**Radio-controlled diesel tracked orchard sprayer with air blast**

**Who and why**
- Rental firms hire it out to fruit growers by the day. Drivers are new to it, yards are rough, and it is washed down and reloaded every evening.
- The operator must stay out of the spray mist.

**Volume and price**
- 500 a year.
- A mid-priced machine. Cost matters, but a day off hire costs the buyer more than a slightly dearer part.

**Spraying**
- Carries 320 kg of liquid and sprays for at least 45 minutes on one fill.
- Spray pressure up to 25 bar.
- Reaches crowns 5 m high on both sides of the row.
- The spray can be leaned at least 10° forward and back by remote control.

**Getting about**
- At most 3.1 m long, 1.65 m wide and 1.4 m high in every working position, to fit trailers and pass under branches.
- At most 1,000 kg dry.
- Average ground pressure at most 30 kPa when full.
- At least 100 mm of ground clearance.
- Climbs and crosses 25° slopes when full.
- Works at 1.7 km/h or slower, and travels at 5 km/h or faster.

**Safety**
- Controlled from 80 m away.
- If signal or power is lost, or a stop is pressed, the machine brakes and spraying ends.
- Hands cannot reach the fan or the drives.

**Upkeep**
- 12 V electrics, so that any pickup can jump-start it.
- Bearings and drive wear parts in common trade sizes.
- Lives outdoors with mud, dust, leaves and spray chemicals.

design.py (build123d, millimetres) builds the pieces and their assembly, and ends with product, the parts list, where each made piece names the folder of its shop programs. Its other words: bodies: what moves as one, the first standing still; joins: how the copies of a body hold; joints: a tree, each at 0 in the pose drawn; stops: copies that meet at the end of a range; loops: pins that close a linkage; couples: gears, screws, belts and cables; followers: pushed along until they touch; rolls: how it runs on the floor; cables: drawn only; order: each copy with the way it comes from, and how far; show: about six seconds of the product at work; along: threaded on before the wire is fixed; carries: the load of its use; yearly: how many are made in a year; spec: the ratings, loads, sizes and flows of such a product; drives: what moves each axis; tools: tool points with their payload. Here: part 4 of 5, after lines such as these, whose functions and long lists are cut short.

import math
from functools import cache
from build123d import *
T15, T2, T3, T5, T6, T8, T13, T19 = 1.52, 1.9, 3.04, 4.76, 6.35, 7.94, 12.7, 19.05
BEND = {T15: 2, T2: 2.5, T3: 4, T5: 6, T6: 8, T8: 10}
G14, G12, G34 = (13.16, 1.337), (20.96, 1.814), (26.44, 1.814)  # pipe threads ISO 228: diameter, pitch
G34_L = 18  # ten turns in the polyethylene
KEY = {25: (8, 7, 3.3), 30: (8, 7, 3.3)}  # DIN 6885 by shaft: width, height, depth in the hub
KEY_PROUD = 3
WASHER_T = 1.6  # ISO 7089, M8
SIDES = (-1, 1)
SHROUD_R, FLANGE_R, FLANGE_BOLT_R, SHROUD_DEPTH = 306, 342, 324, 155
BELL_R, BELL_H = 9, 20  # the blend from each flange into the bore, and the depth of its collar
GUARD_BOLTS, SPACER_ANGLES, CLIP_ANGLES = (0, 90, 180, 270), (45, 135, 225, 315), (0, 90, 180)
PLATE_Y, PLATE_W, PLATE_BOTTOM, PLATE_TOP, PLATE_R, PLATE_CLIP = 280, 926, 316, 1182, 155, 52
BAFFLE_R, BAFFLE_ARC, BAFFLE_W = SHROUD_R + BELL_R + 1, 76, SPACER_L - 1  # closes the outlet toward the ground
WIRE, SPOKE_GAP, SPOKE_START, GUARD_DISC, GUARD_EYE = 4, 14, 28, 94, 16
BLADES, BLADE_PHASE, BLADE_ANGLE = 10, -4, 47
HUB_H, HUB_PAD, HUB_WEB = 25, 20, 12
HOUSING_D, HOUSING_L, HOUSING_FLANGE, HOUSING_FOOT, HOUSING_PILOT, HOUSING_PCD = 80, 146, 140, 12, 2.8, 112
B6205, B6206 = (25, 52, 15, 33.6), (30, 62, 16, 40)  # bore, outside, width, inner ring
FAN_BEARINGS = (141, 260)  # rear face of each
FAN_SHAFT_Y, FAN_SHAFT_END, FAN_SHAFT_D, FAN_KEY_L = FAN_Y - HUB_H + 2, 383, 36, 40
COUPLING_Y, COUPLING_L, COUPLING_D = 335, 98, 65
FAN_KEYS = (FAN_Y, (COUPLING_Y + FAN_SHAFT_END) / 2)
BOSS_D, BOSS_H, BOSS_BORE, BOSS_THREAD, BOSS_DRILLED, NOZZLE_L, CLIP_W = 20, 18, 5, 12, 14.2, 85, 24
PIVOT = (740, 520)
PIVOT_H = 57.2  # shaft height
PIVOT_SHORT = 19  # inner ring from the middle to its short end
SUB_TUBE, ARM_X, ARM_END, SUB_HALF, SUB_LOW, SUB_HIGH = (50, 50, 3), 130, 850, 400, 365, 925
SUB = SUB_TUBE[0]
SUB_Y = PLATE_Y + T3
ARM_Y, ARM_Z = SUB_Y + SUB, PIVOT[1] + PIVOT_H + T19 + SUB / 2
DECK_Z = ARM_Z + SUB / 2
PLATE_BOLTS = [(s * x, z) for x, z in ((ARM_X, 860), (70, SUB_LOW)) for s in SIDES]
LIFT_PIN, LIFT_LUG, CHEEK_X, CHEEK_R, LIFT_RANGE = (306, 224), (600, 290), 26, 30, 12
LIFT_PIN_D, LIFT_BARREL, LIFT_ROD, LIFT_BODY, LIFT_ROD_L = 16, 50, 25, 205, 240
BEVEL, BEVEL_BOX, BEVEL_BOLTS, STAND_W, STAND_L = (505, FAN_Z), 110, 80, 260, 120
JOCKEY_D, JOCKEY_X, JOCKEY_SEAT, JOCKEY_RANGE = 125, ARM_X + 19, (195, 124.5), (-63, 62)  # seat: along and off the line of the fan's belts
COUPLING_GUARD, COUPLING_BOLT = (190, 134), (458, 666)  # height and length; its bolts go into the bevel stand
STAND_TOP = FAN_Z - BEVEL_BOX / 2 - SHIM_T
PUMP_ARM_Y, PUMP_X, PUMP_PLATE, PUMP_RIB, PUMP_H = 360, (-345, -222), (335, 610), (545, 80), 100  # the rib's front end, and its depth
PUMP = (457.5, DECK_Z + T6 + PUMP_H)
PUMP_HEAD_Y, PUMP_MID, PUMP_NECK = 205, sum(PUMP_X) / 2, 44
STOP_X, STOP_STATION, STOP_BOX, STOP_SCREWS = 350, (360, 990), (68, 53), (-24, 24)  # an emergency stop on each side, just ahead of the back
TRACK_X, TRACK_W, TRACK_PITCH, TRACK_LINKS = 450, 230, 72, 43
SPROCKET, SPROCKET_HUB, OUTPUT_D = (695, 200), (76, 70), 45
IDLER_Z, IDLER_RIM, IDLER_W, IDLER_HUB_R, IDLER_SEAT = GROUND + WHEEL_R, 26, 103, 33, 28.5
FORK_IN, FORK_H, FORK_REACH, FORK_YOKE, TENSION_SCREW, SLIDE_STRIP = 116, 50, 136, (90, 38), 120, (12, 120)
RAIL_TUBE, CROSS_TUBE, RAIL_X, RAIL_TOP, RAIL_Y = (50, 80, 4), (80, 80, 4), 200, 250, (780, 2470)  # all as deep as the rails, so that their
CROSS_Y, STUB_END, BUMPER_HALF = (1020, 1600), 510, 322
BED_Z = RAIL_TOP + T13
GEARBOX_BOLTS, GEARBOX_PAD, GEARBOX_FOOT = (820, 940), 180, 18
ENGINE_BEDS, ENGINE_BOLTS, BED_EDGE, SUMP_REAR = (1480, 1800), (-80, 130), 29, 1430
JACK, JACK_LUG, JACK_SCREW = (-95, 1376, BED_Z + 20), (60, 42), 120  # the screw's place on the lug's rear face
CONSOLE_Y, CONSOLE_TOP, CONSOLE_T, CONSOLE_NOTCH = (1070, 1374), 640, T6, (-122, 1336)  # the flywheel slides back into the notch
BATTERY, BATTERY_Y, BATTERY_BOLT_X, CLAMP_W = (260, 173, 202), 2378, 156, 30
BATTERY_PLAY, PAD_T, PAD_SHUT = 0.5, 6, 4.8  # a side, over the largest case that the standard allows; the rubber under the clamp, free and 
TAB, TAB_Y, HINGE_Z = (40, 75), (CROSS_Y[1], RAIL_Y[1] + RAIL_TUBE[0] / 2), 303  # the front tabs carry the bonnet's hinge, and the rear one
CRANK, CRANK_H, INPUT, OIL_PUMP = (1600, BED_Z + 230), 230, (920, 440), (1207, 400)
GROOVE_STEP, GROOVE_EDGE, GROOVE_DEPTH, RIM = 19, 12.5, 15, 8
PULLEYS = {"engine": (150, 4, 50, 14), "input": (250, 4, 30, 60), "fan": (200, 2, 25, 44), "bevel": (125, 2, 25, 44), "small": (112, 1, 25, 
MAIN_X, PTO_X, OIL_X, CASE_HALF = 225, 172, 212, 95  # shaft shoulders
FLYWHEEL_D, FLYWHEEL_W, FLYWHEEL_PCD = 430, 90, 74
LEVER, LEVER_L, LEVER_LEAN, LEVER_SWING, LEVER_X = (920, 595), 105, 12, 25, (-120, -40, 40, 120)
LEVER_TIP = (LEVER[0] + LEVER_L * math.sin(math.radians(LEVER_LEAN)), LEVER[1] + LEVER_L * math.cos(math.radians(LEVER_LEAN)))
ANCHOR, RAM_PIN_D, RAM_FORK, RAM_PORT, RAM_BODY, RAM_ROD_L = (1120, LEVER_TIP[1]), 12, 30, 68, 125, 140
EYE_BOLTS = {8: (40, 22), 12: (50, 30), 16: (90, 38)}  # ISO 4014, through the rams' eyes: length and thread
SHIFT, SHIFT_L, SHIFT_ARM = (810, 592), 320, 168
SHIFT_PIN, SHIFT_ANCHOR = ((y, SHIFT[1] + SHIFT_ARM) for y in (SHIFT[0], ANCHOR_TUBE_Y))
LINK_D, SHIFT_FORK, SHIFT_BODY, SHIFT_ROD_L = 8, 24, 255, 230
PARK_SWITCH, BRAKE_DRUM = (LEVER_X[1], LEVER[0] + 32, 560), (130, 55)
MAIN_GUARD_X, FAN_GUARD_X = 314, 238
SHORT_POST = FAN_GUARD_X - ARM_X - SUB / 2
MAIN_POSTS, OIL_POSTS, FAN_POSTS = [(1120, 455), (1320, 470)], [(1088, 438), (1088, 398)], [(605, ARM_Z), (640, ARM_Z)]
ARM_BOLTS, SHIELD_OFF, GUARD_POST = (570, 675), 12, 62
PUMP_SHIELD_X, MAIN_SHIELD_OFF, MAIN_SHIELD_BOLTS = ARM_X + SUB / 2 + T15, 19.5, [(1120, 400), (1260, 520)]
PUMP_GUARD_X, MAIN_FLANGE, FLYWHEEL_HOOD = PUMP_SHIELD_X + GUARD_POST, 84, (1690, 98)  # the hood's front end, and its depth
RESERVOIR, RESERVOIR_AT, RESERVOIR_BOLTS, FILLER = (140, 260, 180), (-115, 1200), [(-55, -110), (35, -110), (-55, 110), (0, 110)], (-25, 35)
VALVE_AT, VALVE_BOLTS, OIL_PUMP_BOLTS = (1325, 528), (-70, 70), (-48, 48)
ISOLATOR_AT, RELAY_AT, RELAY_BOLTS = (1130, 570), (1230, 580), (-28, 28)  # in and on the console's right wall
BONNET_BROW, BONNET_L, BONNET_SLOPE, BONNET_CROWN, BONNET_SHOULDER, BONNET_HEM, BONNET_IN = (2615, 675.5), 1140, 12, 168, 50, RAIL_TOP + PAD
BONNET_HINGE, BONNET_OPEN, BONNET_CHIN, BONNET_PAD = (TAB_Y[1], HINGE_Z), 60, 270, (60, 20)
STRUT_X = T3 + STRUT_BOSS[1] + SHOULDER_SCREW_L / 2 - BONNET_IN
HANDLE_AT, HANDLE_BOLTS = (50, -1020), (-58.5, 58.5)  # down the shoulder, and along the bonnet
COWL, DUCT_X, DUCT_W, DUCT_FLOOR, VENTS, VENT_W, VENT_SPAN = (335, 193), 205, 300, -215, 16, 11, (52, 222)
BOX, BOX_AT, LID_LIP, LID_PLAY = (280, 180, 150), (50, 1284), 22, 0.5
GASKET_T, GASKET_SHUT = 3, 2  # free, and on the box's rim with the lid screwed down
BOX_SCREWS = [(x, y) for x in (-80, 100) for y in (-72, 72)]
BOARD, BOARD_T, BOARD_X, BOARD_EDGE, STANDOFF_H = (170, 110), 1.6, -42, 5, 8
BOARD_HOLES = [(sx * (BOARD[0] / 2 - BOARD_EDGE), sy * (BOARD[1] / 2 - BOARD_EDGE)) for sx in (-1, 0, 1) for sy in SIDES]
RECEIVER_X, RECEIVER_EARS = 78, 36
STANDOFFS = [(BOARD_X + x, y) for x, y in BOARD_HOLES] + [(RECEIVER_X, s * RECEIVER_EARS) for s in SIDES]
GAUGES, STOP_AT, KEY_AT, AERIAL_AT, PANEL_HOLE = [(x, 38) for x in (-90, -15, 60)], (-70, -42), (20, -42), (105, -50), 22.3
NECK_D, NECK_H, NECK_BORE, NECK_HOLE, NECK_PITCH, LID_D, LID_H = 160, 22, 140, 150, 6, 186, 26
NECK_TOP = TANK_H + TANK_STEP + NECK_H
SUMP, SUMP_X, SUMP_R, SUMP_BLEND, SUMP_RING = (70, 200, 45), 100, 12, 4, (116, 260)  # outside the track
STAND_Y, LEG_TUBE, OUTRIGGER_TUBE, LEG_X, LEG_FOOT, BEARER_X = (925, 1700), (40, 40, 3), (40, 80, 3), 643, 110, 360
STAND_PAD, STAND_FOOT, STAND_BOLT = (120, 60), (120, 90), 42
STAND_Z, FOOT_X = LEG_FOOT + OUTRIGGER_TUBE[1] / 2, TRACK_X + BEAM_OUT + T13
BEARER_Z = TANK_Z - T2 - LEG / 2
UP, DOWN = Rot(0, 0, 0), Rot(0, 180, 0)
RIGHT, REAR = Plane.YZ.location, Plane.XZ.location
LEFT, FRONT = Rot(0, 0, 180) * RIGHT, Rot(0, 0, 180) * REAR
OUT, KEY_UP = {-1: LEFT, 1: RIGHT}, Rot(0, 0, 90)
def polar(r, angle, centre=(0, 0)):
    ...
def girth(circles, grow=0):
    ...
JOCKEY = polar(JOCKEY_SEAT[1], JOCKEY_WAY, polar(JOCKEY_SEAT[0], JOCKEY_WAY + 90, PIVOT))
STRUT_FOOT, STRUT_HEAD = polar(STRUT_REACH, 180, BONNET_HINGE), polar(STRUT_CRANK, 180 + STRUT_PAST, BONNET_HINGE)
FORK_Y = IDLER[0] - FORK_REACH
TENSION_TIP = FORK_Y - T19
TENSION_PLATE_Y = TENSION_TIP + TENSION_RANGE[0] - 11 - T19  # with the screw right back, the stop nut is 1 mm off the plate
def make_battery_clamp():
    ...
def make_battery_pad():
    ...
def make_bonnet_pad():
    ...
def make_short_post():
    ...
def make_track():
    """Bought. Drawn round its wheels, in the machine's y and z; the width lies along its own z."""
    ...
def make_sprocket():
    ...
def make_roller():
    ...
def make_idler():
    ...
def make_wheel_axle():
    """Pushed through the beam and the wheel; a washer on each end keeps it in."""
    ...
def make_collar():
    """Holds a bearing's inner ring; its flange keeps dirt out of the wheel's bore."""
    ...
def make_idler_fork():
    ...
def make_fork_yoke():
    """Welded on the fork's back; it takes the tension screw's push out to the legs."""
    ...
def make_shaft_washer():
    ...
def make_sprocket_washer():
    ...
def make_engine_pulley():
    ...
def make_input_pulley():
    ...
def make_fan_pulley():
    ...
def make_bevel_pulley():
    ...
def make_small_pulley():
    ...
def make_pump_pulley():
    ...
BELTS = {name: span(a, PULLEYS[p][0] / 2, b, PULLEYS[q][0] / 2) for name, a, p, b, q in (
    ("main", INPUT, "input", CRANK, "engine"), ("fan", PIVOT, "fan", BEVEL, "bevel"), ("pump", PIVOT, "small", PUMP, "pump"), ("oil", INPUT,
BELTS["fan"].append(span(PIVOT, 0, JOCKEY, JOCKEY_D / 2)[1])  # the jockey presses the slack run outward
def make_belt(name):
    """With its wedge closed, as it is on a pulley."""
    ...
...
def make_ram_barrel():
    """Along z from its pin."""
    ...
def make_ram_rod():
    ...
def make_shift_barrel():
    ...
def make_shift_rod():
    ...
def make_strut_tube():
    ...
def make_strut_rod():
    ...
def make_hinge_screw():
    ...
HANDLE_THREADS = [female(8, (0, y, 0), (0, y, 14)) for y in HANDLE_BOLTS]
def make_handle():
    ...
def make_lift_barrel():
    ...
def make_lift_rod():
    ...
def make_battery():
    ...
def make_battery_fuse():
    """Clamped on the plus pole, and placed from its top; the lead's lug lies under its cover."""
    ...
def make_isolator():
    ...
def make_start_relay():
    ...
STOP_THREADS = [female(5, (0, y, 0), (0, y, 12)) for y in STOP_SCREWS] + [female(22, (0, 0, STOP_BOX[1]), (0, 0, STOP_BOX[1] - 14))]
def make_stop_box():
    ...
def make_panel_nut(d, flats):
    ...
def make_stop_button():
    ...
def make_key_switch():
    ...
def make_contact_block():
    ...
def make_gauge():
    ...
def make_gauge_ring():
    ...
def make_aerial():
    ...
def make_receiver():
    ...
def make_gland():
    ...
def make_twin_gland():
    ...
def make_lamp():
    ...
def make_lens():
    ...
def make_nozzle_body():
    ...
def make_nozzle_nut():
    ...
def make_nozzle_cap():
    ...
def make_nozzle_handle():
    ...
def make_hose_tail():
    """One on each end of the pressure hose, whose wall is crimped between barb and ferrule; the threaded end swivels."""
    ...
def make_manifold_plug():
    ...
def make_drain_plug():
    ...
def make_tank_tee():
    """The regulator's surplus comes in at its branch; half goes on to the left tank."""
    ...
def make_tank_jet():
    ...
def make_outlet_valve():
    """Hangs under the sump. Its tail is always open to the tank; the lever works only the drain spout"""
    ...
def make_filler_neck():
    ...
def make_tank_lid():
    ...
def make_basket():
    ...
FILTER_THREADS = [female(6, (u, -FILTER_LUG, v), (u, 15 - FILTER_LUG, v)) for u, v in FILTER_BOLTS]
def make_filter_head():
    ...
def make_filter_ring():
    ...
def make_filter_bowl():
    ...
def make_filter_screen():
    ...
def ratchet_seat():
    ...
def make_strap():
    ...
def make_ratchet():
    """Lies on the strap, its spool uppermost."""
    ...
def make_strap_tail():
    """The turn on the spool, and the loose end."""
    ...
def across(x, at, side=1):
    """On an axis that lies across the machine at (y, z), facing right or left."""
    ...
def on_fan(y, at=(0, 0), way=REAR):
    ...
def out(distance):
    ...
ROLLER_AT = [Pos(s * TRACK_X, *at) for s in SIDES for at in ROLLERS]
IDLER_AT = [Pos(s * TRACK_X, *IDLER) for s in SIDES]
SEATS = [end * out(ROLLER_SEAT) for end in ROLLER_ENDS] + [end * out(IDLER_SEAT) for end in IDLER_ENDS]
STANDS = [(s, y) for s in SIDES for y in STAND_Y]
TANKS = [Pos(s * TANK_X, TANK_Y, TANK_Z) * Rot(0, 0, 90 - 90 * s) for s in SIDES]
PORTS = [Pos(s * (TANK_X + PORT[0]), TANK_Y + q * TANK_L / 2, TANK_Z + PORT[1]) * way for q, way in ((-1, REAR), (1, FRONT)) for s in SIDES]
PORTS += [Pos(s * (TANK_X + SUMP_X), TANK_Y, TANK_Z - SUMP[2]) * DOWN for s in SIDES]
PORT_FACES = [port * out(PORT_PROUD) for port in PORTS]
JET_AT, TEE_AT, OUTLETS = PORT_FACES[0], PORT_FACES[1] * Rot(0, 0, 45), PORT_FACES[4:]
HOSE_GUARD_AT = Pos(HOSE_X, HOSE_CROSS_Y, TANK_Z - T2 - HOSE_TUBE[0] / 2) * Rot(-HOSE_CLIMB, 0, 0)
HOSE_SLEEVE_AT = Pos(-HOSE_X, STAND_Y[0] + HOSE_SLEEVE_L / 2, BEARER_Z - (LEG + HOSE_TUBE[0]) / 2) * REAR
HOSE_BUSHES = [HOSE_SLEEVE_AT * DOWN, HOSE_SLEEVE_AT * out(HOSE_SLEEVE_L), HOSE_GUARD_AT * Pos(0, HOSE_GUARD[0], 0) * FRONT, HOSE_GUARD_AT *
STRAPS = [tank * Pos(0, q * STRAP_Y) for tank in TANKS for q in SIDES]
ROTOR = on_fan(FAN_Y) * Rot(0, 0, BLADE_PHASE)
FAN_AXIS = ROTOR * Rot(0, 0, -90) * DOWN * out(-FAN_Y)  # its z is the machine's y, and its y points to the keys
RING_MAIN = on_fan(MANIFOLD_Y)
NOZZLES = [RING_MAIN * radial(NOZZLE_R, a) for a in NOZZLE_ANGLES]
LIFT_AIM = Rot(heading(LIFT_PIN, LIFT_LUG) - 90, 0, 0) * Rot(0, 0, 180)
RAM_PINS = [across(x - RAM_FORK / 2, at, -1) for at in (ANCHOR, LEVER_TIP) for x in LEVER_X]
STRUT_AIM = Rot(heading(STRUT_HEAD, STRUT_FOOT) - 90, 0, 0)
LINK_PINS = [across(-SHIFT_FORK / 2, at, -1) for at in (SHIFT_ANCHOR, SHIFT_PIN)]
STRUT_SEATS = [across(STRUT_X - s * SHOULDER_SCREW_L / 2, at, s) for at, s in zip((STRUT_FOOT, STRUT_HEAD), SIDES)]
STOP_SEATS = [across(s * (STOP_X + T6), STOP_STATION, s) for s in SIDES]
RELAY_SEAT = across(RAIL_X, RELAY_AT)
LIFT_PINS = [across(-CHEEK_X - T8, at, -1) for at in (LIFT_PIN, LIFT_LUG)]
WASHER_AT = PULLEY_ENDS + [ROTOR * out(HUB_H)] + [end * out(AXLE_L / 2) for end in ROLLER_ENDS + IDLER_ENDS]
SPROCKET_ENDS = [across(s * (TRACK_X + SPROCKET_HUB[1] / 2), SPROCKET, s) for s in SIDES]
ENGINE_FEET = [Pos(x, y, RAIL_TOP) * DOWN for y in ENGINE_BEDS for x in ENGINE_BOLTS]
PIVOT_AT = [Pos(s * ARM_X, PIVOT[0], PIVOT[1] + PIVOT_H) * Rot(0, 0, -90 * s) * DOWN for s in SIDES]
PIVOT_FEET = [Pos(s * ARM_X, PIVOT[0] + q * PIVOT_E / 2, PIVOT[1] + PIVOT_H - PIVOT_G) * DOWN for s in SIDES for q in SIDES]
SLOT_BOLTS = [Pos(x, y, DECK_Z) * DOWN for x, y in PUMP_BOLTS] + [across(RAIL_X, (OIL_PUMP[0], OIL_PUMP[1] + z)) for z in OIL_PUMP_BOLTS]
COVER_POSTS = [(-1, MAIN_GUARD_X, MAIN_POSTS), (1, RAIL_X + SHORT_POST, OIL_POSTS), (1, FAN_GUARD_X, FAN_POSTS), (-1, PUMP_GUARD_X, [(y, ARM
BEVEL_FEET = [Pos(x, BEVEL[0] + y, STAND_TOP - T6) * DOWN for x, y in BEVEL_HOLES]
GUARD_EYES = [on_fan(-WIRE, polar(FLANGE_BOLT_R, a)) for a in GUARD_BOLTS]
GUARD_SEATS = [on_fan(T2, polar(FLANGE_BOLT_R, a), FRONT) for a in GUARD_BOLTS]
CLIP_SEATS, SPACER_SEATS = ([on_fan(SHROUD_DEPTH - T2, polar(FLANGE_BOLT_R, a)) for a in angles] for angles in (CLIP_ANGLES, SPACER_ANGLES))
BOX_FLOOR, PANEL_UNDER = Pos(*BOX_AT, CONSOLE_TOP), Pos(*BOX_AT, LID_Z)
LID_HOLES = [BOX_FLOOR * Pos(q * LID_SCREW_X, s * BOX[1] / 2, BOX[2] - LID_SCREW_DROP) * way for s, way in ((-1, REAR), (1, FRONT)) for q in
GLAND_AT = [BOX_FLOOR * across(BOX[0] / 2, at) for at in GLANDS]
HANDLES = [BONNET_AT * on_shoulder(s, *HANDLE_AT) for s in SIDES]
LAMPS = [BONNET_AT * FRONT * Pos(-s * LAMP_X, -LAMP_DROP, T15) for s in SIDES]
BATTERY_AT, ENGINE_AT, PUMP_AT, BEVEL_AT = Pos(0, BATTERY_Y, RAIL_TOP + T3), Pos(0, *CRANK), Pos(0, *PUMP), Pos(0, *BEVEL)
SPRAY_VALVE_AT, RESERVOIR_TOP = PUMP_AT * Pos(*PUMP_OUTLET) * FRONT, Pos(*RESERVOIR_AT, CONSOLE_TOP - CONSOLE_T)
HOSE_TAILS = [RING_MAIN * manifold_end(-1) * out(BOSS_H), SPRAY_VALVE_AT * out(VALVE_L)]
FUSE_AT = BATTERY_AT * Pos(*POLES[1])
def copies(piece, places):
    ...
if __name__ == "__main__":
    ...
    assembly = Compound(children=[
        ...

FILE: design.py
        *copies(make_short_post(), [across(RAIL_X, at) for at in OIL_POSTS] + [across(ARM_X + SUB / 2, at) for at in FAN_POSTS]),  # Short post

        *copies(make_track(), [across(s * TRACK_X, (0, 0)) for s in SIDES]),  # Track
        *copies(make_sprocket(), [across(s * TRACK_X, SPROCKET) * Rot(0, 0, 180) for s in SIDES]),  # Sprocket
        *copies(make_sprocket_washer(), SPROCKET_ENDS),  # Sprocket washer
        *copies(make_hex_bolt(16, 35), [end * out(T8) for end in SPROCKET_ENDS]),  # Sprocket bolt
        *copies(make_roller(), [at * RIGHT for at in ROLLER_AT]),  # Roller
        *copies(make_idler(), [at * RIGHT for at in IDLER_AT]),  # Idler
        *copies(make_wheel_axle(), [at * RIGHT for at in ROLLER_AT + IDLER_AT]),  # Wheel axle
        *copies(make_inner_ring(B6205), SEATS),  # Wheel inner ring
        *copies(make_outer_ring(B6205), SEATS),  # Wheel outer ring
        *copies(make_collar(), [seat * out(B6205[2]) for seat in SEATS]),  # Collar
        *copies(make_idler_fork(), [Pos(s * TRACK_X, FORK_Y, IDLER_Z) * FRONT for s in SIDES]),  # Idler fork
        *copies(make_fork_yoke(), [Pos(s * TRACK_X, FORK_Y, IDLER_Z) * REAR for s in SIDES]),  # Fork yoke
        *copies(make_hex_bolt(16, TENSION_SCREW), [Pos(s * TRACK_X, TENSION_TIP - TENSION_SCREW, IDLER_Z) * REAR for s in SIDES]),  # Tension screw
        *copies(make_nut(16, "thin"), [Pos(s * TRACK_X, TENSION_PLATE_Y, IDLER_Z) * REAR for s in SIDES]),  # Tension nut
        *copies(make_nut(16, "thin"), [Pos(s * TRACK_X, TENSION_TIP - 2, IDLER_Z) * REAR for s in SIDES]),  # Stop nut

        ENGINE_AT * make_engine_block(),  # Engine block-1
        ENGINE_AT * make_flywheel(),  # Flywheel-1
        ENGINE_AT * make_fuel_tank(),  # Fuel tank-1
        ENGINE_AT * make_radiator(),  # Radiator-1
        ENGINE_AT * make_air_cleaner(),  # Air cleaner-1
        ENGINE_AT * make_silencer(),  # Silencer-1
        *copies(make_washer(16), ENGINE_FEET + PIVOT_FEET),  # Foot washer
        *copies(make_hex_bolt(16, 40), [foot * out(3) for foot in ENGINE_FEET + PIVOT_FEET]),  # Foot bolt
        Pos(JACK[0], SUMP_REAR - JACK_SCREW, JACK[2]) * REAR * make_hex_bolt(12, JACK_SCREW),  # Jack screw-1
        Pos(*JACK) * REAR * make_nut(12, "thin"),  # Jack nut-1
        across(-MAIN_X, CRANK, -1) * make_engine_pulley(),  # Engine pulley-1
        *copies(make_cap_screw(10, 30), [across(-MAIN_X - PULLEYS["engine"][3], polar(FLYWHEEL_PCD / 2, 90 * k, CRANK), -1) for k in range(4)]),  # Flywheel screw
        Pos(0, *SPROCKET) * make_gearbox_case(),  # Gearbox case-1
        Pos(0, *INPUT) * make_input_shaft(),  # Input shaft-1
        Pos(0, *PIVOT) * make_pto_shaft(),  # Take-off shaft-1
        Pos(0, *REVERSER) * make_idler_gear(),  # Idler gear-1
        Pos(0, *LAYSHAFT) * make_layshaft(),  # Layshaft-1
        Pos(0, *STEERING) * make_steering_shaft(),  # Steering shaft-1
        *copies(make_output_shaft(), [Pos(0, *SPROCKET) * Rot(0, 0, 90 - 90 * s) for s in SIDES]),  # Output shaft
        *copies(make_control_arm(), [across(x, LEVER) * Rot(0, 0, -LEVER_LEAN) for x in LEVER_X]),  # Control arm
        across(0, SHIFT) * make_gear_lever(),  # Gear lever-1
        Pos(*PARK_SWITCH) * FRONT * make_park_switch(),  # Park switch-1
        *copies(make_hex_bolt(12, 30), [Pos(s * RAIL_X, y, BED_Z + GEARBOX_FOOT) for s in SIDES for y in GEARBOX_BOLTS]),  # Gearbox bolt
        across(-MAIN_X, INPUT, -1) * KEY_UP * make_input_pulley(),  # Input pulley-1
        across(PTO_X, PIVOT) * KEY_UP * make_fan_pulley(),  # Fan pulley-1
        across(PTO_X, BEVEL) * KEY_UP * make_bevel_pulley(),  # Bevel pulley-1
        across(JOCKEY_X, JOCKEY) * make_jockey_axle(),  # Jockey axle-1
        across(PTO_X, JOCKEY) * make_jockey_pulley(),  # Jockey pulley-1
        across(JOCKEY_X - T8, JOCKEY, -1) * make_washer(12),  # Jockey washer-1
        across(JOCKEY_X - T8 - 2.5, JOCKEY, -1) * make_nut(12),  # Jockey nut-1
        across(-PTO_X, PUMP, -1) * KEY_UP * make_pump_pulley(),  # Pump pulley-1
        *copies(make_small_pulley(), [at * KEY_UP for at in (across(OIL_X, INPUT), across(-PTO_X, PIVOT, -1), across(OIL_X, OIL_PUMP))]),  # Small pulley
        *copies(make_shaft_washer(), WASHER_AT),  # Shaft washer
        *copies(make_hex_bolt(10, 25), [at * out(T5) for at in WASHER_AT]),  # Shaft bolt
        *copies(make_belt("main"), [across(-MAIN_X - GROOVE_EDGE - GROOVE_STEP * k, INPUT) for k in range(PULLEYS["input"][1])]),  # Main belt
        *copies(make_belt("fan"), [across(PTO_X + GROOVE_EDGE + GROOVE_STEP * k, PIVOT) for k in range(PULLEYS["fan"][1])]),  # Fan belt
        across(-PTO_X - GROOVE_EDGE, PIVOT) * make_belt("pump"),  # Pump belt-1
        across(OIL_X + GROOVE_EDGE, INPUT) * make_belt("oil"),  # Oil belt-1
        across(-MAIN_GUARD_X - T15, INPUT) * make_main_belt_guard(),  # Main belt guard-1
        across(RAIL_X + SHORT_POST, INPUT) * make_oil_belt_guard(),  # Oil belt guard-1
        across(FAN_GUARD_X, PIVOT) * make_fan_belt_guard(),  # Fan belt guard-1
        across(-PUMP_GUARD_X - T15, PIVOT) * make_pump_belt_guard(),  # Pump belt guard-1
        across(-PUMP_SHIELD_X, PIVOT) * make_pump_belt_shield(),  # Pump belt shield-1
        *copies(make_guard_post(), [across(-PUMP_SHIELD_X, (y, ARM_Z), -1) for y in ARM_BOLTS]),  # Guard post
        across(-MAIN_GUARD_X + BEND[T15] + MAIN_FLANGE - T15, CRANK) * make_flywheel_hood(),  # Flywheel hood-1
        across(-RAIL_X - MAIN_SHIELD_OFF - T15, INPUT) * make_main_belt_shield(),  # Main belt shield-1
        *copies(make_long_sleeve(), [across(-RAIL_X, at, -1) for at in MAIN_SHIELD_BOLTS]),  # Long sleeve
        *copies(make_hex_bolt(8, 30), [across(-RAIL_X - MAIN_SHIELD_OFF - T15, at, -1) for at in MAIN_SHIELD_BOLTS]),  # Sleeve bolt
        *copies(make_hex_bolt(8, 16), [across(s * (x + T15), at, s) for s, x, posts in COVER_POSTS for at in posts]),  # Cover bolt
        *copies(make_hex_bolt(8, 65), [across(SUB / 2 - ARM_X, (y, ARM_Z)) for y in ARM_BOLTS]),  # Arm bolt
        *copies(make_shield_sleeve(), [across(ARM_X + SUB / 2, (y, ARM_Z)) for y in ARM_BOLTS]),  # Shield sleeve
        across(ARM_X + SUB / 2 + SHIELD_OFF, PIVOT) * make_fan_belt_shield(),  # Fan belt shield-1
        *copies(make_hex_bolt(8, 80), [across(ARM_X + SUB / 2 + SHIELD_OFF + T15, (y, ARM_Z)) for y in ARM_BOLTS]),  # Shield bolt
        *copies(make_nut(8), [across(ARM_X - SUB / 2, (y, ARM_Z), -1) for y in ARM_BOLTS]),  # Arm nut

        Pos(0, *OIL_PUMP) * make_oil_pump(),  # Oil pump-1
        Pos(0, *OIL_PUMP) * make_oil_pump_shaft(),  # Oil pump shaft-1
        Pos(0, *VALVE_AT) * make_valve_block(),  # Valve block-1
        Pos(0, *VALVE_AT) * Pos(*ACCUMULATOR_AT, -BLOCK_H) * DOWN * make_accumulator(),  # Accumulator-1
        RESERVOIR_TOP * make_reservoir(),  # Reservoir-1
        *copies(make_hex_bolt(8, 20), [RESERVOIR_TOP * Pos(*at, CONSOLE_T) for at in RESERVOIR_BOLTS] + [across(RAIL_X, (VALVE_AT[0], VALVE_AT[1] + z)) for z in VALVE_BOLTS]),  # Console bolt
        *copies(make_washer(8), SLOT_BOLTS + GUARD_EYES + CLIP_SEATS + SPACER_SEATS + GUARD_SEATS),  # Washer
        *copies(make_hex_bolt(8, 20), [at * out(WASHER_T) for at in SLOT_BOLTS]),  # Pump bolt
        *copies(make_ram_barrel(), [Pos(x, *ANCHOR) * REAR for x in LEVER_X]),  # Ram barrel
        *copies(make_ram_rod(), [Pos(x, *LEVER_TIP) * REAR for x in LEVER_X]),  # Ram rod
        *copies(make_hex_bolt(RAM_PIN_D, EYE_BOLTS[RAM_PIN_D][0]), RAM_PINS),  # Ram bolt
        *copies(make_nut(RAM_PIN_D), [pin * out(-RAM_FORK) * DOWN for pin in RAM_PINS]),  # Ram nut
        Pos(0, *SHIFT_ANCHOR) * REAR * make_shift_barrel(),  # Shift barrel-1
        Pos(0, *SHIFT_PIN) * REAR * make_shift_rod(),  # Shift rod-1
        *copies(make_hex_bolt(LINK_D, EYE_BOLTS[LINK_D][0]), LINK_PINS),  # Link bolt
        *copies(make_nut(LINK_D), [pin * out(-SHIFT_FORK) * DOWN for pin in LINK_PINS]),  # Link nut
        Pos(0, *LIFT_PIN) * LIFT_AIM * make_lift_barrel(),  # Lift barrel-1
        Pos(0, *LIFT_LUG) * LIFT_AIM * make_lift_rod(),  # Lift rod-1
        *copies(make_hex_bolt(LIFT_PIN_D, EYE_BOLTS[LIFT_PIN_D][0]), LIFT_PINS),  # Lift bolt
        *copies(make_nut(LIFT_PIN_D), [pin * out(-2 * (CHEEK_X + T8)) * DOWN for pin in LIFT_PINS]),  # Lift nut

        BATTERY_AT * make_battery(),  # Battery-1
        FUSE_AT * make_battery_fuse(),  # Battery fuse-1
        BATTERY_AT * out(BATTERY[2] + PAD_SHUT - PAD_T) * make_battery_pad(),  # Battery pad-1
        BATTERY_AT * out(BATTERY[2] + PAD_SHUT) * make_battery_clamp(),  # Battery clamp-1
        *copies(make_hex_bolt(8, 20), [BATTERY_AT * Pos(s * BATTERY_BOLT_X, 0, T3) for s in SIDES]),  # Battery bolt
        *copies(make_nut(8), [BATTERY_AT * Pos(s * BATTERY_BOLT_X, 0, -T3) * DOWN for s in SIDES]),  # Battery nut
        across(WALL_X, ISOLATOR_AT) * KEY_UP * make_isolator(),  # Isolator-1
        across(RAIL_X, ISOLATOR_AT) * make_panel_nut(22, 27),  # Isolator nut-1
        RELAY_SEAT * make_start_relay(),  # Start relay-1
        *copies(make_hex_bolt(6, 20), [RELAY_SEAT * Pos(0, y, 2) for y in RELAY_BOLTS]),  # Relay bolt
        *copies(make_nut(6), [RELAY_SEAT * Pos(0, y, -CONSOLE_T) * DOWN for y in RELAY_BOLTS]),  # Relay nut
        BOX_FLOOR * make_control_box(),  # Control box-1
        *copies(make_cap_screw(6, 10), [BOX_FLOOR * Pos(*at, T15) for at in BOX_SCREWS]),  # Box screw
        *copies(make_standoff(), [BOX_FLOOR * Pos(*at) for at in STANDOFFS]),  # Standoff
        BOX_FLOOR * Pos(BOARD_X, 0, STANDOFF_H) * make_driver_board(),  # Driver board-1
        BOX_FLOOR * Pos(RECEIVER_X, 0, STANDOFF_H) * make_receiver(),  # Receiver-1
        *copies(make_pan_screw(), [BOX_FLOOR * Pos(*at, STANDOFF_H + (BOARD_T if k < len(BOARD_HOLES) else 2)) for k, at in enumerate(STANDOFFS)]),  # Board screw
        GLAND_AT[0] * make_twin_gland(),  # Twin gland-1
        *copies(make_gland(), GLAND_AT[1:]),  # Gland
        *copies(make_panel_nut(20, 25), [at * out(-T15) * DOWN for at in GLAND_AT]),  # Gland nut
        *copies(make_clinch_nut(), [at * out(-T15) * DOWN for at in LID_HOLES]),  # Clinch nut
        PANEL_UNDER * out(-GASKET_T) * make_gasket(),  # Gasket-1
        PANEL_UNDER * make_panel(),  # Panel-1
        *copies(make_cap_screw(5, 10), [at * out(T15 + LID_PLAY) for at in LID_HOLES]),  # Panel screw
        *copies(make_stop_button(), [PANEL_UNDER * Pos(*STOP_AT, T15)] + [seat * out(STOP_BOX[1]) for seat in STOP_SEATS]),  # Stop button
        PANEL_UNDER * Pos(*STOP_AT) * DOWN * make_contact_block(),  # Stop contacts-1
        PANEL_UNDER * Pos(*KEY_AT, T15) * make_key_switch(),  # Key switch-1
        PANEL_UNDER * Pos(*KEY_AT) * DOWN * make_contact_block(),  # Key contacts-1
        *copies(make_gauge(), [PANEL_UNDER * Pos(*at, T15) for at in GAUGES]),  # Gauge
        *copies(make_gauge_ring(), [PANEL_UNDER * Pos(*at) * DOWN for at in GAUGES]),  # Gauge ring
        PANEL_UNDER * Pos(*AERIAL_AT, T15) * make_aerial(),  # Aerial-1
        PANEL_UNDER * Pos(*AERIAL_AT) * DOWN * make_nut(10, "thin"),  # Aerial nut-1
        BONNET_AT * make_bonnet(),  # Bonnet-1
        BONNET_AT * FRONT * make_bonnet_nose(),  # Bonnet nose-1
        BONNET_AT * Pos(DUCT_X, DUCT_Y, DUCT_FLOOR) * Rot(0, 0, -90) * make_radiator_duct(),  # Radiator duct-1
        *copies(make_hinge_leaf(), [across(x, BONNET_HINGE) for x in (-BONNET_IN, BONNET_IN - T3)]),  # Hinge leaf
        *copies(make_hinge_screw(), [across(s * BUMPER_HALF, BONNET_HINGE, s) for s in SIDES] + STRUT_SEATS),  # Hinge screw
        *copies(make_bonnet_pad(), [Pos(s * (BUMPER_HALF + 1 + BONNET_PAD[1] / 2), TAB_Y[0], RAIL_TOP) * KEY_UP for s in SIDES]),  # Bonnet pad
        *copies(make_handle(), [at * out(T15) for at in HANDLES]),  # Handle
        *copies(make_hex_bolt(8, 12), [at * Pos(0, y) * DOWN for at in HANDLES for y in HANDLE_BOLTS]),  # Handle bolt
        Pos(STRUT_X, *STRUT_HEAD) * STRUT_AIM * make_strut_tube(),  # Strut tube-1
        Pos(STRUT_X, *STRUT_FOOT) * STRUT_AIM * make_strut_rod(),  # Strut rod-1
        *copies(make_lamp(), LAMPS),  # Lamp
        *copies(make_lens(), LAMPS),  # Lamp lens
        *copies(make_nut(16, "thin"), [at * out(-T15) * DOWN for at in LAMPS]),  # Lamp nut

        *copies(make_pivot_housing(), PIVOT_AT),  # Pivot housing
        *copies(make_pivot_outer_ring(), PIVOT_AT),  # Pivot outer ring
        *copies(make_pivot_inner_ring(), PIVOT_AT),  # Pivot inner ring
        *copies(make_shaft_circlip(), [across(s * (ARM_X + PIVOT_SHORT), PIVOT, s) for s in SIDES]),  # Pivot circlip
        across(-SUB_HALF, (SUB_Y + SUB / 2, SUB_LOW)) * make_low_tube(),  # Low tube-1
        across(-SUB_HALF, (SUB_Y + SUB / 2, SUB_HIGH)) * make_high_tube(),  # High tube-1
        *copies(make_upright(), [Pos(s * ARM_X, SUB_Y + SUB / 2, SUB_LOW + SUB / 2) for s in SIDES]),  # Upright
        *copies(make_lift_arm(), [Pos(s * ARM_X, ARM_Y, ARM_Z) * FRONT for s in SIDES]),  # Lift arm
        *copies(make_crush_sleeve(), [across(s * ARM_X - SUB / 2, (y, ARM_Z)) for s in SIDES for y in ARM_BOLTS]),  # Crush sleeve
        *copies(make_plate_sleeve(), [Pos(x, SUB_Y, z) * FRONT for x, z in PLATE_BOLTS]),  # Plate sleeve
        across(JOCKEY_X - T8, JOCKEY) * make_jockey_bracket(),  # Jockey bracket-1
        *copies(make_stop_bracket(), [across(x, STOP_STATION) for x in (-STOP_X - T6, STOP_X)]),  # Stop bracket
        *copies(make_stop_box(), STOP_SEATS),  # Stop box
        *copies(make_cap_screw(5, 16), [seat * Pos(0, y, -T6) * DOWN for seat in STOP_SEATS for y in STOP_SCREWS]),  # Stop screw
        *copies(make_gusset(), [across(s * ARM_X - T6 / 2, (ARM_Y, ARM_Z - SUB / 2)) for s in SIDES]),  # Gusset
        *copies(make_pivot_pad(), [Pos(s * ARM_X, PIVOT[0], PIVOT[1] + PIVOT_H) for s in SIDES]),  # Pivot pad
        on_fan(SUB_Y, way=FRONT) * make_bearing_plate(),  # Bearing plate-1
        *copies(make_cheek(), [across(x, LIFT_PIN) for x in (-CHEEK_X - T8, CHEEK_X)]),  # Cheek
        Pos(0, BEVEL[0], STAND_TOP) * DOWN * make_bevel_stand(),  # Bevel stand-1
        across(-ARM_X - SUB / 2, (PUMP_ARM_Y, ARM_Z), -1) * make_pump_arm(),  # Pump arm-1
        Pos(PUMP_MID, PUMP[0], DECK_Z) * make_pump_plate(),  # Pump plate-1
        Pos(-SUB_HALF, ARM_Y + T8, SUB_LOW) * REAR * make_filter_bracket(),  # Filter bracket-1
        on_fan(SUB_Y) * make_back_plate(),  # Back plate-1
        *copies(make_hex_bolt(10, 70), [Pos(x, PLATE_Y, z) * REAR for x, z in PLATE_BOLTS]),  # Plate bolt
        *copies(make_nut(10), [Pos(x, ARM_Y, z) * FRONT for x, z in PLATE_BOLTS]),  # Plate nut
        on_fan(PLATE_Y) * make_bearing_housing(),  # Bearing housing-1

        *copies(make_hex_bolt(10, 30), [on_fan(PLATE_Y - HOUSING_FOOT, at) for at in HOUSING_BOLTS]),  # Housing bolt
        *copies(make_inner_ring(B6206), [on_fan(y, way=FRONT) for y in FAN_BEARINGS]),  # Fan inner ring
        *copies(make_outer_ring(B6206), [on_fan(y, way=FRONT) for y in FAN_BEARINGS]),  # Fan outer ring
        *copies(make_circlip(B6206[1]), [at for y in FAN_BEARINGS for at in (on_fan(y), on_fan(y + B6206[2], way=FRONT))]),  # Fan circlip
        FAN_AXIS * out(FAN_SHAFT_Y) * make_fan_shaft(),  # Fan shaft-1
        on_fan(FAN_BEARINGS[0]) * make_hub_sleeve(),  # Hub sleeve-1
        *copies(make_key(), [FAN_AXIS * Pos(0, 25 / 2 + KEY_PROUD - KEY[25][1], y) * Rot(-90, 0, 90) for y in FAN_KEYS]),  # Key
        FAN_AXIS * out(COUPLING_Y) * KEY_UP * make_coupling(),  # Coupling-1
        BEVEL_AT * make_bevel_case(),  # Bevel case-1
        BEVEL_AT * make_bevel_input(),  # Bevel input-1
        FAN_AXIS * out(BEVEL[0]) * DOWN * make_bevel_output(),  # Bevel output-1
        Pos(0, BEVEL[0], STAND_TOP) * make_bevel_shim(),  # Bevel shim-1
        *copies(make_washer(10), BEVEL_FEET),  # Bevel washer
        *copies(make_hex_bolt(10, 25), [foot * out(2) for foot in BEVEL_FEET]),  # Bevel bolt
        Pos(0, ARM_Y + 3, DECK_Z + COUPLING_GUARD[0]) * DOWN * make_coupling_guard(),  # Coupling guard-1
        *copies(make_hex_bolt(8, 12), [across(s * ((STAND_W + T6) / 2 + T2), COUPLING_BOLT, s) for s in SIDES]),  # Coupling guard bolt
        *copies(make_hub_half(), [ROTOR, ROTOR * Rot(180, 0, 0)]),  # Hub half
        *copies(make_blade(), [ROTOR * Rot(0, 0, 360 * k / BLADES) * Rot(BLADE_ANGLE, 0, 0) for k in range(BLADES)]),  # Blade
        *copies(make_hex_bolt(8, 55), [ROTOR * Pos(*at, HUB_PAD) for at in HUB_HOLES]),  # Hub bolt
        *copies(make_nut(8), [ROTOR * Pos(*at, -HUB_PAD) * DOWN for at in HUB_HOLES]),  # Hub nut
        on_fan(BELL_H) * make_mouth_flange(),  # Mouth flange-1
        on_fan(SHROUD_DEPTH - BELL_H) * make_shroud(),  # Shroud-1
        on_fan(SHROUD_DEPTH - BELL_H, way=FRONT) * make_outlet_flange(),  # Outlet flange-1
        on_fan(SHROUD_DEPTH + BAFFLE_W) * Rot(0, 0, 270 - BAFFLE_ARC / 2) * make_baffle(),  # Baffle-1
        *copies(make_spacer(), [on_fan(PLATE_Y, polar(FLANGE_BOLT_R, a)) for a in SPACER_ANGLES]),  # Spacer
        *copies(make_hex_bolt(8, 20), [seat * out(WASHER_T) for seat in SPACER_SEATS] + [on_fan(SUB_Y, polar(FLANGE_BOLT_R, a), FRONT) for a in SPACER_ANGLES]),  # Spacer bolt
        *copies(make_guard_spoke(), [on_fan(-WIRE / 2) * Rot(0, 0, a) for a in GUARD_BOLTS]),  # Guard spoke
        on_fan(-WIRE) * make_guard_disc(),  # Guard disc-1
        on_fan(-1.5 * WIRE) * make_guard_ring(0),  # Guard ring A-1
        on_fan(-1.5 * WIRE) * make_guard_ring(1),  # Guard ring B-1
        on_fan(-1.5 * WIRE) * make_guard_ring(2),  # Guard ring C-1
        on_fan(-1.5 * WIRE) * make_guard_ring(3),  # Guard ring D-1
        on_fan(-1.5 * WIRE) * make_guard_ring(4),  # Guard ring E-1
        on_fan(-1.5 * WIRE) * make_guard_ring(5),  # Guard ring F-1
        on_fan(-1.5 * WIRE) * make_guard_ring(6),  # Guard ring G-1
        on_fan(-1.5 * WIRE) * make_guard_ring(7),  # Guard ring H-1
        *copies(make_hex_bolt(8, 20), [seat * out(WASHER_T) for seat in GUARD_EYES + CLIP_SEATS]),  # Flange bolt
        *copies(make_nut(8), [on_fan(y, polar(FLANGE_BOLT_R, a), FRONT) for y, angles in ((T2 + WASHER_T, GUARD_BOLTS), (SHROUD_DEPTH + T3, CLIP_ANGLES)) for a in angles]),  # Flange nut

        RING_MAIN * make_manifold(),  # Manifold-1
        *copies(make_nozzle_boss(), [at * out(-BOSS_H) for at in NOZZLES]),  # Nozzle boss
        *copies(make_end_boss(), [RING_MAIN * manifold_end(s) for s in SIDES]),  # End boss
        *copies(make_manifold_clip(), [on_fan(SHROUD_DEPTH, polar(FLANGE_BOLT_R, a)) * Rot(0, 0, a) * Rot(180, 0, 0) for a in CLIP_ANGLES]),  # Manifold clip
        *copies(make_nozzle_body(), NOZZLES),  # Nozzle body
        *copies(make_nozzle_nut(), NOZZLES),  # Nozzle nut
        *copies(make_nozzle_cap(), NOZZLES),  # Nozzle cap
        *copies(make_nozzle_handle(), NOZZLES),  # Nozzle handle
        *copies(make_hose_tail(), HOSE_TAILS),  # Hose tail
        RING_MAIN * manifold_end(1) * out(BOSS_H) * make_manifold_plug(),  # Manifold plug-1
        PUMP_AT * make_pump_case(),  # Pump case-1
        PUMP_AT * make_pump_crank(),  # Pump crank-1
        SPRAY_VALVE_AT * make_spray_valve(),  # Spray valve-1
        FILTER_AT * make_filter_head(),  # Filter head-1
        FILTER_AT * make_filter_ring(),  # Filter ring-1
        FILTER_AT * make_filter_bowl(),  # Filter bowl-1
        FILTER_AT * make_filter_screen(),  # Filter screen-1
        *copies(make_hex_bolt(6, 20), [Pos(p.X, ARM_Y, p.Z) * REAR for p in FILTER_SCREWS]),  # Filter bolt

        *copies(make_stand_foot(), [across(s * FOOT_X, (y, STAND_Z), s) for s, y in STANDS]),  # Stand foot
        *copies(make_outrigger(), [across(s * (FOOT_X + T8), (y, STAND_Z), s) for s, y in STANDS]),  # Outrigger
        *copies(make_leg(), [Pos(s * LEG_X, y, LEG_FOOT) for s, y in STANDS]),  # Leg
        *copies(make_bearer(), [across(s * BEARER_X, (y, BEARER_Z), s) for s, y in STANDS]),  # Bearer
        *copies(make_tank_tray(), [tank * out(-T2) for tank in TANKS]),  # Tank tray
        *copies(make_sump_ring(), [tank * Pos(SUMP_X, 0, -T2 - T5) for tank in TANKS]),  # Sump ring
        HOSE_GUARD_AT * make_hose_guard(),  # Hose guard-1
        HOSE_SLEEVE_AT * make_hose_sleeve(),  # Hose sleeve-1
        *copies(make_hose_bush(), HOSE_BUSHES),  # Hose bush
        *copies(make_hex_bolt(12, 20), [across(s * (FOOT_X + T8), (y + q * STAND_BOLT, STAND_Z), s) for s, y in STANDS for q in SIDES]),  # Stand bolt
        *copies(make_tank(), TANKS),  # Tank
        *copies(make_port_boss(), PORTS),  # Port boss
        TEE_AT * make_tank_tee(),  # Tank tee-1
        JET_AT * make_tank_jet(),  # Tank jet-1
        *copies(make_outlet_valve(), OUTLETS),  # Outlet valve
        *copies(make_drain_plug(), PORT_FACES[2:4]),  # Drain plug
        *copies(make_filler_neck(), [tank * out(NECK_TOP) for tank in TANKS]),  # Filler neck
        *copies(make_basket(), [tank * out(NECK_TOP) for tank in TANKS]),  # Basket
        *copies(make_tank_lid(), [tank * out(NECK_TOP) for tank in TANKS]),  # Tank lid
        *copies(make_strap(), [at * REAR for at in STRAPS]),  # Strap
        *copies(make_ratchet(), [at * ratchet_seat() for at in STRAPS]),  # Ratchet
        *copies(make_strap_tail(), [at * ratchet_seat() for at in STRAPS]),  # Strap tail
    ])


# ---------------------------------------------------------------- the product

def some(name, *numbers):
    return [f"{name}-{k}" for k in numbers]


def run(name, last, first=1, step=1):
    return some(name, *range(first, last + 1, step))


def firsts(*names):
    return [f"{name}-1" for name in names]


def threads(holes=(), male=False):
    return [{"male": male, "d": d, "pitch": pitch, "from": list(a), "to": list(b)} for d, pitch, a, b in holes]


def axial(d, z0, z1, male=False):
    return threads([female(d, (0, 0, z0), (0, 0, z1))], male)


def made(material, finish, *names):
    return {name: {"folder": name.lower().replace(" ", "_"), "material": material, "finish": finish} for name in names}


def standard(size, *names):
    return {name: {"bought": size} for name in names}


def unit(name, material, finish, grams, holes=None, **more):
    return {"bought": name, "material": material, "finish": finish, "grams": grams, **({"threads": holes} if holes else {}), **more}


def shaft_threads(*ends):
    return threads([end_thread(*end[1:]) for end in ends])


def v_belt(name, section="BX"):
    """Of the stock length, in inches inside, that the drive is drawn with. BX is cogged, for small pulleys."""
    inches = round((girth(BELTS[name]) - 43) / 25.4)
    return unit(f"V-belt {section}{inches}, 17 x 11, inside length {25.4 * inches:.0f}", "rubber", "black rubber", round(4.8 * inches), flexible=True)


STEEL, RED, BLACK, ZINC, WHITE = "mild steel S235", "#e30613 paint", "black paint", "zinc steel", "#f2f0e8 paint"
RING_NAMES = [f"Guard ring {letter}" for letter in "ABCDEFGH"]
ENGINE = "diesel engine, horizontal single cylinder, 23.5 kW at 2200 rpm, with 12 V starter, generator and regulator, fuel solenoid and governor actuator"
GEARBOX = ("crawler gearbox with live input shaft, normally open main clutch, spring-applied parking brake, 3 forward and 1 reverse, 43:1 to 11:1, steering clutches and brakes, "
           "power take-off 1:1 with normally open clutch")
SHIFT_UNIT, STRUT = "electric linear actuator 12 V 3 A, 400 N, 30 mm/s, stroke 150, with position control, fork ends for 8 mm pins, IP66", "bonnet gas strut 300 N, 245 between its 10 mm eyes, stroke 80"
BEVEL_UNIT, OIL_UNIT = "right-angle bevel gearbox 1:1, 7 kW at 2400 rpm", "hydraulic gear pump 4 cm3, 160 bar, with pulley bearing"
PUMP_UNIT = "triplex plunger pump size 26, 18 L/min at 25 bar, with regulator, air chamber and gauge, 19 and 12 mm tails and hose clips"
RAM, LIFT_RAM = "hydraulic cylinder 25/16 x 50, single acting, fork ends for 12 mm pins, 160 bar", "hydraulic cylinder 40/25 x 80, 268 between its pins when closed, single acting, with hose-burst valve, for 16 mm pins, 160 bar"
JOCKEY_UNIT = "V-belt idler pulley 2 x B, pitch diameter 125, sealed ball bearings, stub axle M12"
PILLOW, B6206_NAME = "pillow block UCP210, shaft 50, 57.2 high, bolts 159 apart", "ball bearing 6206-2RS, 30 x 62 x 16"
NOZZLE, FILTER_UNIT = "hollow-cone spray nozzle G1/4 with shut-off cock, 0.79 L/min", "suction filter, 50 mesh, with an open inlet tee ahead of its shut-off valve, 19 mm tails and hose clips, bowl with O-ring"
TIE_DOWN, LAMP_UNIT, GAUGE_UNIT = "ratchet tie-down, 35 mm webbing, 1000 daN", "LED work lamp 12 V 9 W, IP67", "panel gauge 52 mm, 12 V (coolant, oil pressure, volts)"
STOP_UNIT, KEY_UNIT = "mushroom head 40 mm for a 22 mm hole, latching, twist release", "key head for a 22 mm hole, off and on"
GLAND_UNIT, ISOLATOR_UNIT = "cable gland M20 x 1.5, cable 6 to 11 mm, nylon, IP68", "battery isolator switch 12 V 300 A with 20 A fused tap"

PIECES = {
    **made(STEEL, BLACK, "Rail", "Bumper", "Cross tube", "Stub", "Track beam", "Roller bracket", "Tension plate", "Slide strip", "Stand pad", "Gearbox pad", "Engine bed", "Console", "Console leg",
           "Anchor tube", "Ram lug", "Shift lug", "Strut bracket", "Strut boss", "Sump ring", "Battery tray", "Bonnet tab", "Long post", "Short post", "Idler fork", "Fork yoke", "Jack lug", "Battery clamp", "Stand foot", "Outrigger", "Leg", "Bearer", "Tank tray",
           "Hose guard", "Hose sleeve"),
    **made(STEEL, RED, "Low tube", "High tube", "Upright", "Lift arm", "Crush sleeve", "Plate sleeve", "Jockey bracket", "Gusset", "Pivot pad", "Bearing plate", "Cheek", "Bevel stand", "Pump arm", "Pump plate", "Filter bracket",
           "Stop bracket", "Hinge leaf", "Back plate", "Shroud", "Baffle", "Spacer"),
    **made("steel DC01", RED, "Bonnet", "Bonnet nose", "Main belt guard", "Oil belt guard", "Fan belt guard", "Fan belt shield", "Pump belt guard", "Coupling guard",
           "Pump belt shield", "Main belt shield", "Flywheel hood", "Radiator duct", "Mouth flange", "Outlet flange"),
    **made("steel DC01", ZINC, "Bevel shim"),
    **made("steel DC01", "dark grey paint", "Control box", "Panel"),
    **made(STEEL, WHITE, "Guard spoke", "Guard disc", *RING_NAMES),
    **made(STEEL, ZINC, "Shaft washer", "Sprocket washer", "Shield sleeve", "Long sleeve"),
    **made("steel C45", ZINC, "Wheel axle", "Fan shaft"),
    **made("free-cutting steel 11SMnPb30", ZINC, "Hub sleeve", "Guard post"),
    **made("sintered steel", ZINC, "Collar"),
    **made("ductile iron", BLACK, "Sprocket", "Roller", "Idler"),
    **made("cast iron", BLACK, "Engine pulley", "Input pulley", "Fan pulley", "Bevel pulley", "Pump pulley", "Small pulley"),
    **made("cast iron", RED, "Bearing housing"),
    **made("aluminium A356", "aluminium", "Hub half"),
    **made("HDPE", "#cfc8b4 plastic", "Blade"),
    **made("stainless steel 304", RED, "Manifold", "Nozzle boss", "End boss", "Manifold clip"),
    **made("HDPE", "#ffb400 plastic", "Tank", "Port boss"),
    **made("foam", "black rubber", "Gasket"),
    **made("rubber EPDM", "black rubber", "Battery pad", "Bonnet pad"),
    **made("FR4", "green plastic", "Driver board"),

    **standard("ISO4017 M6x20", "Filter bolt", "Relay bolt"), **standard("ISO4017 M8x12", "Handle bolt", "Coupling guard bolt"), **standard("ISO4017 M8x16", "Cover bolt"),
    **standard("ISO4017 M8x20", "Console bolt", "Pump bolt", "Battery bolt", "Spacer bolt", "Flange bolt"), **standard("ISO4017 M8x55", "Hub bolt"), **standard("ISO4017 M8x65", "Arm bolt"),
    **standard("ISO4017 M8x30", "Sleeve bolt"), **standard("ISO4017 M8x80", "Shield bolt"),
    **standard("ISO4017 M10x25", "Shaft bolt", "Bevel bolt"), **standard("ISO4017 M10x30", "Housing bolt"), **standard("ISO4017 M10x70", "Plate bolt"),
    **standard("ISO4017 M12x20", "Stand bolt"), **standard("ISO4017 M12x30", "Gearbox bolt"), **standard(f"ISO4017 M12x{JACK_SCREW}", "Jack screw"), **standard("ISO4035 M12", "Jack nut"),
    **standard("ISO4017 M16x35", "Sprocket bolt"), **standard("ISO4017 M16x40", "Foot bolt"), **standard(f"ISO4017 M16x{TENSION_SCREW}", "Tension screw"),
    **standard("ISO4762 M5x10", "Panel screw"), **standard("ISO4762 M5x16", "Stop screw"), **standard("ISO4762 M6x10", "Box screw"), **standard("ISO4762 M10x30", "Flywheel screw"), **standard("ISO7045 M3x6", "Board screw"),
    **standard("ISO7040 M6", "Relay nut"), **standard("ISO7040 M8", "Arm nut", "Battery nut", "Hub nut", "Flange nut", "Link nut"),
    **standard("ISO7040 M10", "Plate nut"), **standard("ISO7040 M12", "Ram nut", "Jockey nut"), **standard("ISO7040 M16", "Lift nut"),
    **standard("ISO4035 M10", "Aerial nut"), **standard("ISO4035 M16", "Tension nut", "Stop nut", "Lamp nut"), **standard("ISO7089 M8", "Washer"), **standard("ISO7089 M10", "Bevel washer"),
    **standard("ISO7089 M12", "Jockey washer"), **standard("ISO7089 M16", "Foot washer"),
    **standard("CLINCH M5", "Clinch nut"), **standard(f"STANDOFF M3x{STANDOFF_H}", "Standoff"), **standard("BEARING 6205", "Wheel inner ring", "Wheel outer ring"),
    **{name: unit(f"hexagon bolt with shank ISO4014 M{d}x{length}, 8.8", "steel", ZINC, grams, axial(d, -length, thread - length, True))
       for name, d, grams in (("Link bolt", LINK_D, 20), ("Ram bolt", RAM_PIN_D, 60), ("Lift bolt", LIFT_PIN_D, 175)) for length, thread in [EYE_BOLTS[d]]},
    "Hinge screw": unit("shoulder screw 10 x 10, M8, ISO 7379, 12.9", "alloy steel 12.9", "blackened steel", 20.4, axial(8, -13, -2.8, True)),
    "Strut tube": unit(STRUT, "steel", BLACK, 98), "Strut rod": unit(STRUT, "steel", "chrome", 68),
    "Handle": unit("bridge handle, 117 between its M8 inserts", "PA6-GF30", "black plastic", 75, threads(HANDLE_THREADS)),
    "Pivot circlip": unit("shaft circlip DIN 471 50 x 2, groove 47 x 2.15", "spring steel", "blackened spring steel", 10),
    "Fan circlip": unit("bore circlip DIN 472 62 x 2, groove 65 x 2.15", "spring steel", "blackened spring steel", 12),
    "Key": unit("parallel key DIN6885 A 8 x 7 x 40, steel C45", "steel", "bright steel", 17),
    "Fan inner ring": unit(B6206_NAME, "bearing steel 100Cr6", "bright steel", 70), "Fan outer ring": unit(B6206_NAME, "bearing steel 100Cr6", "bright steel", 130),
    "Pivot housing": unit(PILLOW, "cast iron", "green paint", 2020), "Pivot outer ring": unit(PILLOW, "bearing steel 100Cr6", "bright steel", 429),
    "Pivot inner ring": unit(PILLOW, "bearing steel 100Cr6", "bright steel", 351),
    "Main belt": v_belt("main", "B"), "Fan belt": v_belt("fan"), "Pump belt": v_belt("pump"), "Oil belt": v_belt("oil"),
    "Track": unit("rubber track 230 x 72 x 43 with steel cords and cores", "rubber", "black rubber", 45000, flexible=True),
    "Engine block": unit(ENGINE, "cast iron", "dark grey paint", 128000, threads(ENGINE_THREADS)), "Flywheel": unit(ENGINE, "cast iron", "black paint", 56000, threads(FLYWHEEL_THREADS)),
    "Fuel tank": unit(ENGINE, "steel", "red paint", 4000), "Radiator": unit(ENGINE, "aluminium", "black paint", 6500),
    "Air cleaner": unit(ENGINE, "steel", "black paint", 2500), "Silencer": unit(ENGINE, "steel", "grey steel", 3000),
    "Gearbox case": unit(GEARBOX, "cast iron", "grey paint", 91000, threads(GEARBOX_THREADS)), "Input shaft": unit(GEARBOX, "steel", "bright steel", 4300, shaft_threads(*INPUT_ENDS)),
    "Take-off shaft": unit(GEARBOX, "steel", "bright steel", 2700, shaft_threads(*PTO_ENDS)), "Output shaft": unit(GEARBOX, "steel", "bright steel", 8100, shaft_threads(OUTPUT_END)),
    "Layshaft": unit(GEARBOX, "steel", "bright steel", 6000), "Steering shaft": unit(GEARBOX, "steel", "bright steel", 5700), "Idler gear": unit(GEARBOX, "steel", "bright steel", 2000),
    "Control arm": unit(GEARBOX, "steel", ZINC, 450), "Gear lever": unit(GEARBOX, "steel", BLACK, 450),
    "Shift barrel": unit(SHIFT_UNIT, "aluminium", "aluminium", 950), "Shift rod": unit(SHIFT_UNIT, "stainless steel", "stainless steel", 250),
    "Park switch": unit("plunger switch M12, 12 V 5 A, IP67, shut only while the clutch arm is at rest", "brass", "brass", 45, axial(12, -12, 0, True)),
    "Bevel case": unit(BEVEL_UNIT, "cast iron", "blue paint", 6500, threads(BEVEL_THREADS)), "Bevel input": unit(BEVEL_UNIT, "steel", "bright steel", 830, shaft_threads(BEVEL_END)),
    "Bevel output": unit(BEVEL_UNIT, "steel", "bright steel", 425),
    "Jockey axle": unit(JOCKEY_UNIT, "steel", ZINC, 250, axial(12, -JOCKEY_STUD, 0, True)), "Jockey pulley": unit(JOCKEY_UNIT, "steel", BLACK, 1500),
    "Coupling": unit("jaw coupling L100, bores 25 with 8 mm keyways and set screws, 47 N m", "cast iron", "grey steel", 1300),
    "Pump case": unit(PUMP_UNIT, "aluminium, with a brass head", "aluminium", 8500, threads(PUMP_THREADS)),
    "Pump crank": unit(PUMP_UNIT, "steel", "bright steel", 600, shaft_threads(PUMP_END)),
    "Spray valve": unit("solenoid valve G1/2 in, G1/4 out, normally shut, 40 bar, 12 V 14 W", "brass", "brass", 650, axial(G12, -13, 0, True) + threads(VALVE_THREADS)),
    "Oil pump": unit(OIL_UNIT, "aluminium", "aluminium", 2600, threads(OIL_THREADS)), "Oil pump shaft": unit(OIL_UNIT, "steel", "bright steel", 415, shaft_threads(OIL_END)),
    "Valve block": unit("hydraulic valve block with accumulator charging valve 63 to 75 bar, relief 90 bar, 4 leak-free seat valves that vent when dead, 1 lift section with load-holding poppet; 6 coils 12 V 14 W",
                        "aluminium", "blue paint", 6000, threads(BLOCK_THREADS)),
    "Accumulator": unit("diaphragm accumulator 0.32 L, 210 bar, precharge 50 bar, G1/2", "steel", BLACK, 1400, axial(G12, -14, 0, True)),
    "Reservoir": unit("hydraulic reservoir 6 L with filler breather and strainer, filled", "steel", "black paint", 7000, threads(RESERVOIR_THREADS)),
    "Ram barrel": unit(RAM, "steel", BLACK, 600), "Ram rod": unit(RAM, "steel", "chrome", 300), "Lift barrel": unit(LIFT_RAM, "steel", BLACK, 2100), "Lift rod": unit(LIFT_RAM, "steel", "chrome", 1200),
    "Battery": unit("lead-acid starter battery 12 V 70 Ah, JIS D26, 260 x 173 x 225", "PP", "black plastic", 17500),
    "Battery fuse": unit("battery pole clamp with 250 A terminal fuse, M8 stud and insulating cover", "PA6, with a brass clamp", "red plastic", 150),
    "Isolator": unit(ISOLATOR_UNIT, "PA6", "red plastic", 180, axial(22, 0, 20, True)), "Isolator nut": unit("panel nut M22 x 1.5", "PA6", "black plastic", 4, axial(22, 0, 6)),
    "Start relay": unit("starter relay 12 V 100 A, coil 1 A, sealed", "PA6", "black plastic", 160),
    "Stop box": unit("enclosure 68 x 68 for one 22 mm button, with contact block 1 NC 12 V 10 A and cable gland, IP65", "ABS", "yellow plastic", 130, threads(STOP_THREADS)),
    "Stop button": unit(STOP_UNIT, "PA6", "red plastic", 28, axial(22, -13, 0, True)), "Stop contacts": unit("contact block 1 NC with fixing ring M22, for the stop button, 12 V 10 A", "PA6", "grey plastic", 32, axial(22, 0, 13)),
    "Key switch": unit(KEY_UNIT, "zinc", "chrome", 45, axial(22, -13, 0, True)), "Key contacts": unit("contact block 1 NO with fixing ring M22, for the key switch, 12 V 10 A", "PA6", "grey plastic", 32, axial(22, 0, 13)),
    "Gauge": unit(GAUGE_UNIT, "ABS", "black plastic", 90, axial(52, -36, 0, True)), "Gauge ring": unit("lock ring M52 x 2", "PA6", "black plastic", 12, axial(52, 0, 12)),
    "Aerial": unit("stub aerial 433 MHz, bulkhead M10", "rubber", "black rubber", 30, axial(10, -10, 0, True)),
    "Receiver": unit("radio receiver 433 MHz, 12 channels, serial output, 5 V 0.2 W, fail-safe", "ABS", "black plastic", 45),
    "Twin gland": unit("cable gland M20 x 1.5 with a two-hole seal for 2 x 4 mm, nylon, IP68", "PA6", "light grey", 13, axial(20, -8, 0, True)),
    "Gland": unit(GLAND_UNIT, "PA6", "light grey", 13, axial(20, -8, 0, True)), "Gland nut": unit("lock nut M20 x 1.5", "PA6", "light grey", 2, axial(20, 0, 6)),
    "Lamp": unit(LAMP_UNIT, "aluminium", BLACK, 330, axial(16, -18, 0, True)), "Lamp lens": unit(LAMP_UNIT, "PC", "clear", 40),
    "Nozzle body": unit(NOZZLE, "brass", "brass", 95, axial(G14, -10, 0, True)), "Nozzle nut": unit(NOZZLE, "stainless steel", "stainless steel", 5),
    "Nozzle cap": unit(NOZZLE, "stainless steel", "stainless steel", 18), "Nozzle handle": unit(NOZZLE, "PA6", "#1f35c8 plastic", 3),
    "Hose tail": unit("swivel hose tail G1/4 x 10 with crimp ferrule, 60 bar", "brass", "brass", 45, axial(G14, -10, 0, True)), "Manifold plug": unit("screw plug G1/4 with sealing ring", "brass", "brass", 25, axial(G14, -10, 0, True)),
    "Tank tee": unit("tank inlet tee G3/4 with 4 mm agitator jet, 19 and 12 mm tails and hose clips", "stainless steel", "stainless steel", 290, axial(G34, -G34_L, 0, True)),
    "Tank jet": unit("tank inlet G3/4 with 4 mm agitator jet, 19 mm tail and hose clip", "stainless steel", "stainless steel", 170, axial(G34, -G34_L, 0, True)),
    "Hose bush": unit("conduit end bush for 32 x 2 tube, bore 25", "HDPE", "black plastic", 2),
    "Outlet valve": unit("tank outlet tee G3/4 with swivel nut, open 19 mm tail, hose clip and drain cock", "PP", "black plastic", 160, axial(G34, -G34_L, 0, True)),
    "Drain plug": unit("drain plug G3/4 with sealing ring", "PP", "black plastic", 12, axial(G34, -G34_L, 0, True)),
    "Filler neck": unit("spin-weld filler neck, thread 160 x 6", "HDPE", "#ffb400 plastic", 115, axial((NECK_D, NECK_PITCH), -18, 0, True)),
    "Tank lid": unit("tank lid, thread 160 x 6, with seal and a breather valve that shuts against liquid", "PP", "#e3102a plastic", 230, axial((NECK_D, NECK_PITCH), 10 - LID_H, 2)),
    "Basket": unit("filler basket 140, 18 mesh", "PP", "white plastic", 90),
    "Filter head": unit(FILTER_UNIT, "PP", "black plastic", 330, threads(FILTER_THREADS)), "Filter ring": unit(FILTER_UNIT, "PP", "light grey plastic", 70),
    "Filter bowl": unit(FILTER_UNIT, "PA6", "clear", 100), "Filter screen": unit(FILTER_UNIT, "PP", "#c8402c plastic", 40),
    "Strap": unit(TIE_DOWN, "webbing", "#e3102a fabric", 85, flexible=True), "Ratchet": unit(TIE_DOWN, "steel", "blackened steel", 480), "Strap tail": unit(TIE_DOWN, "webbing", "#e3102a fabric", 14, flexible=True),
}

X, Y, Z = [1, 0, 0], [0, 1, 0], [0, 0, 1]
HANDS = ("left", "right")
ROLLER_NAMES = [f"{hand} {place}" for hand in HANDS for place in ("roller 1", "roller 2", "roller 3", "roller 4", "top roller")]
ARM_NAMES, PINNED = ("left steering", "clutch", "take-off clutch", "right steering"), ("bolt", "nut")
WHEELS, ARMS = len(ROLLER_AT), len(ARM_NAMES)
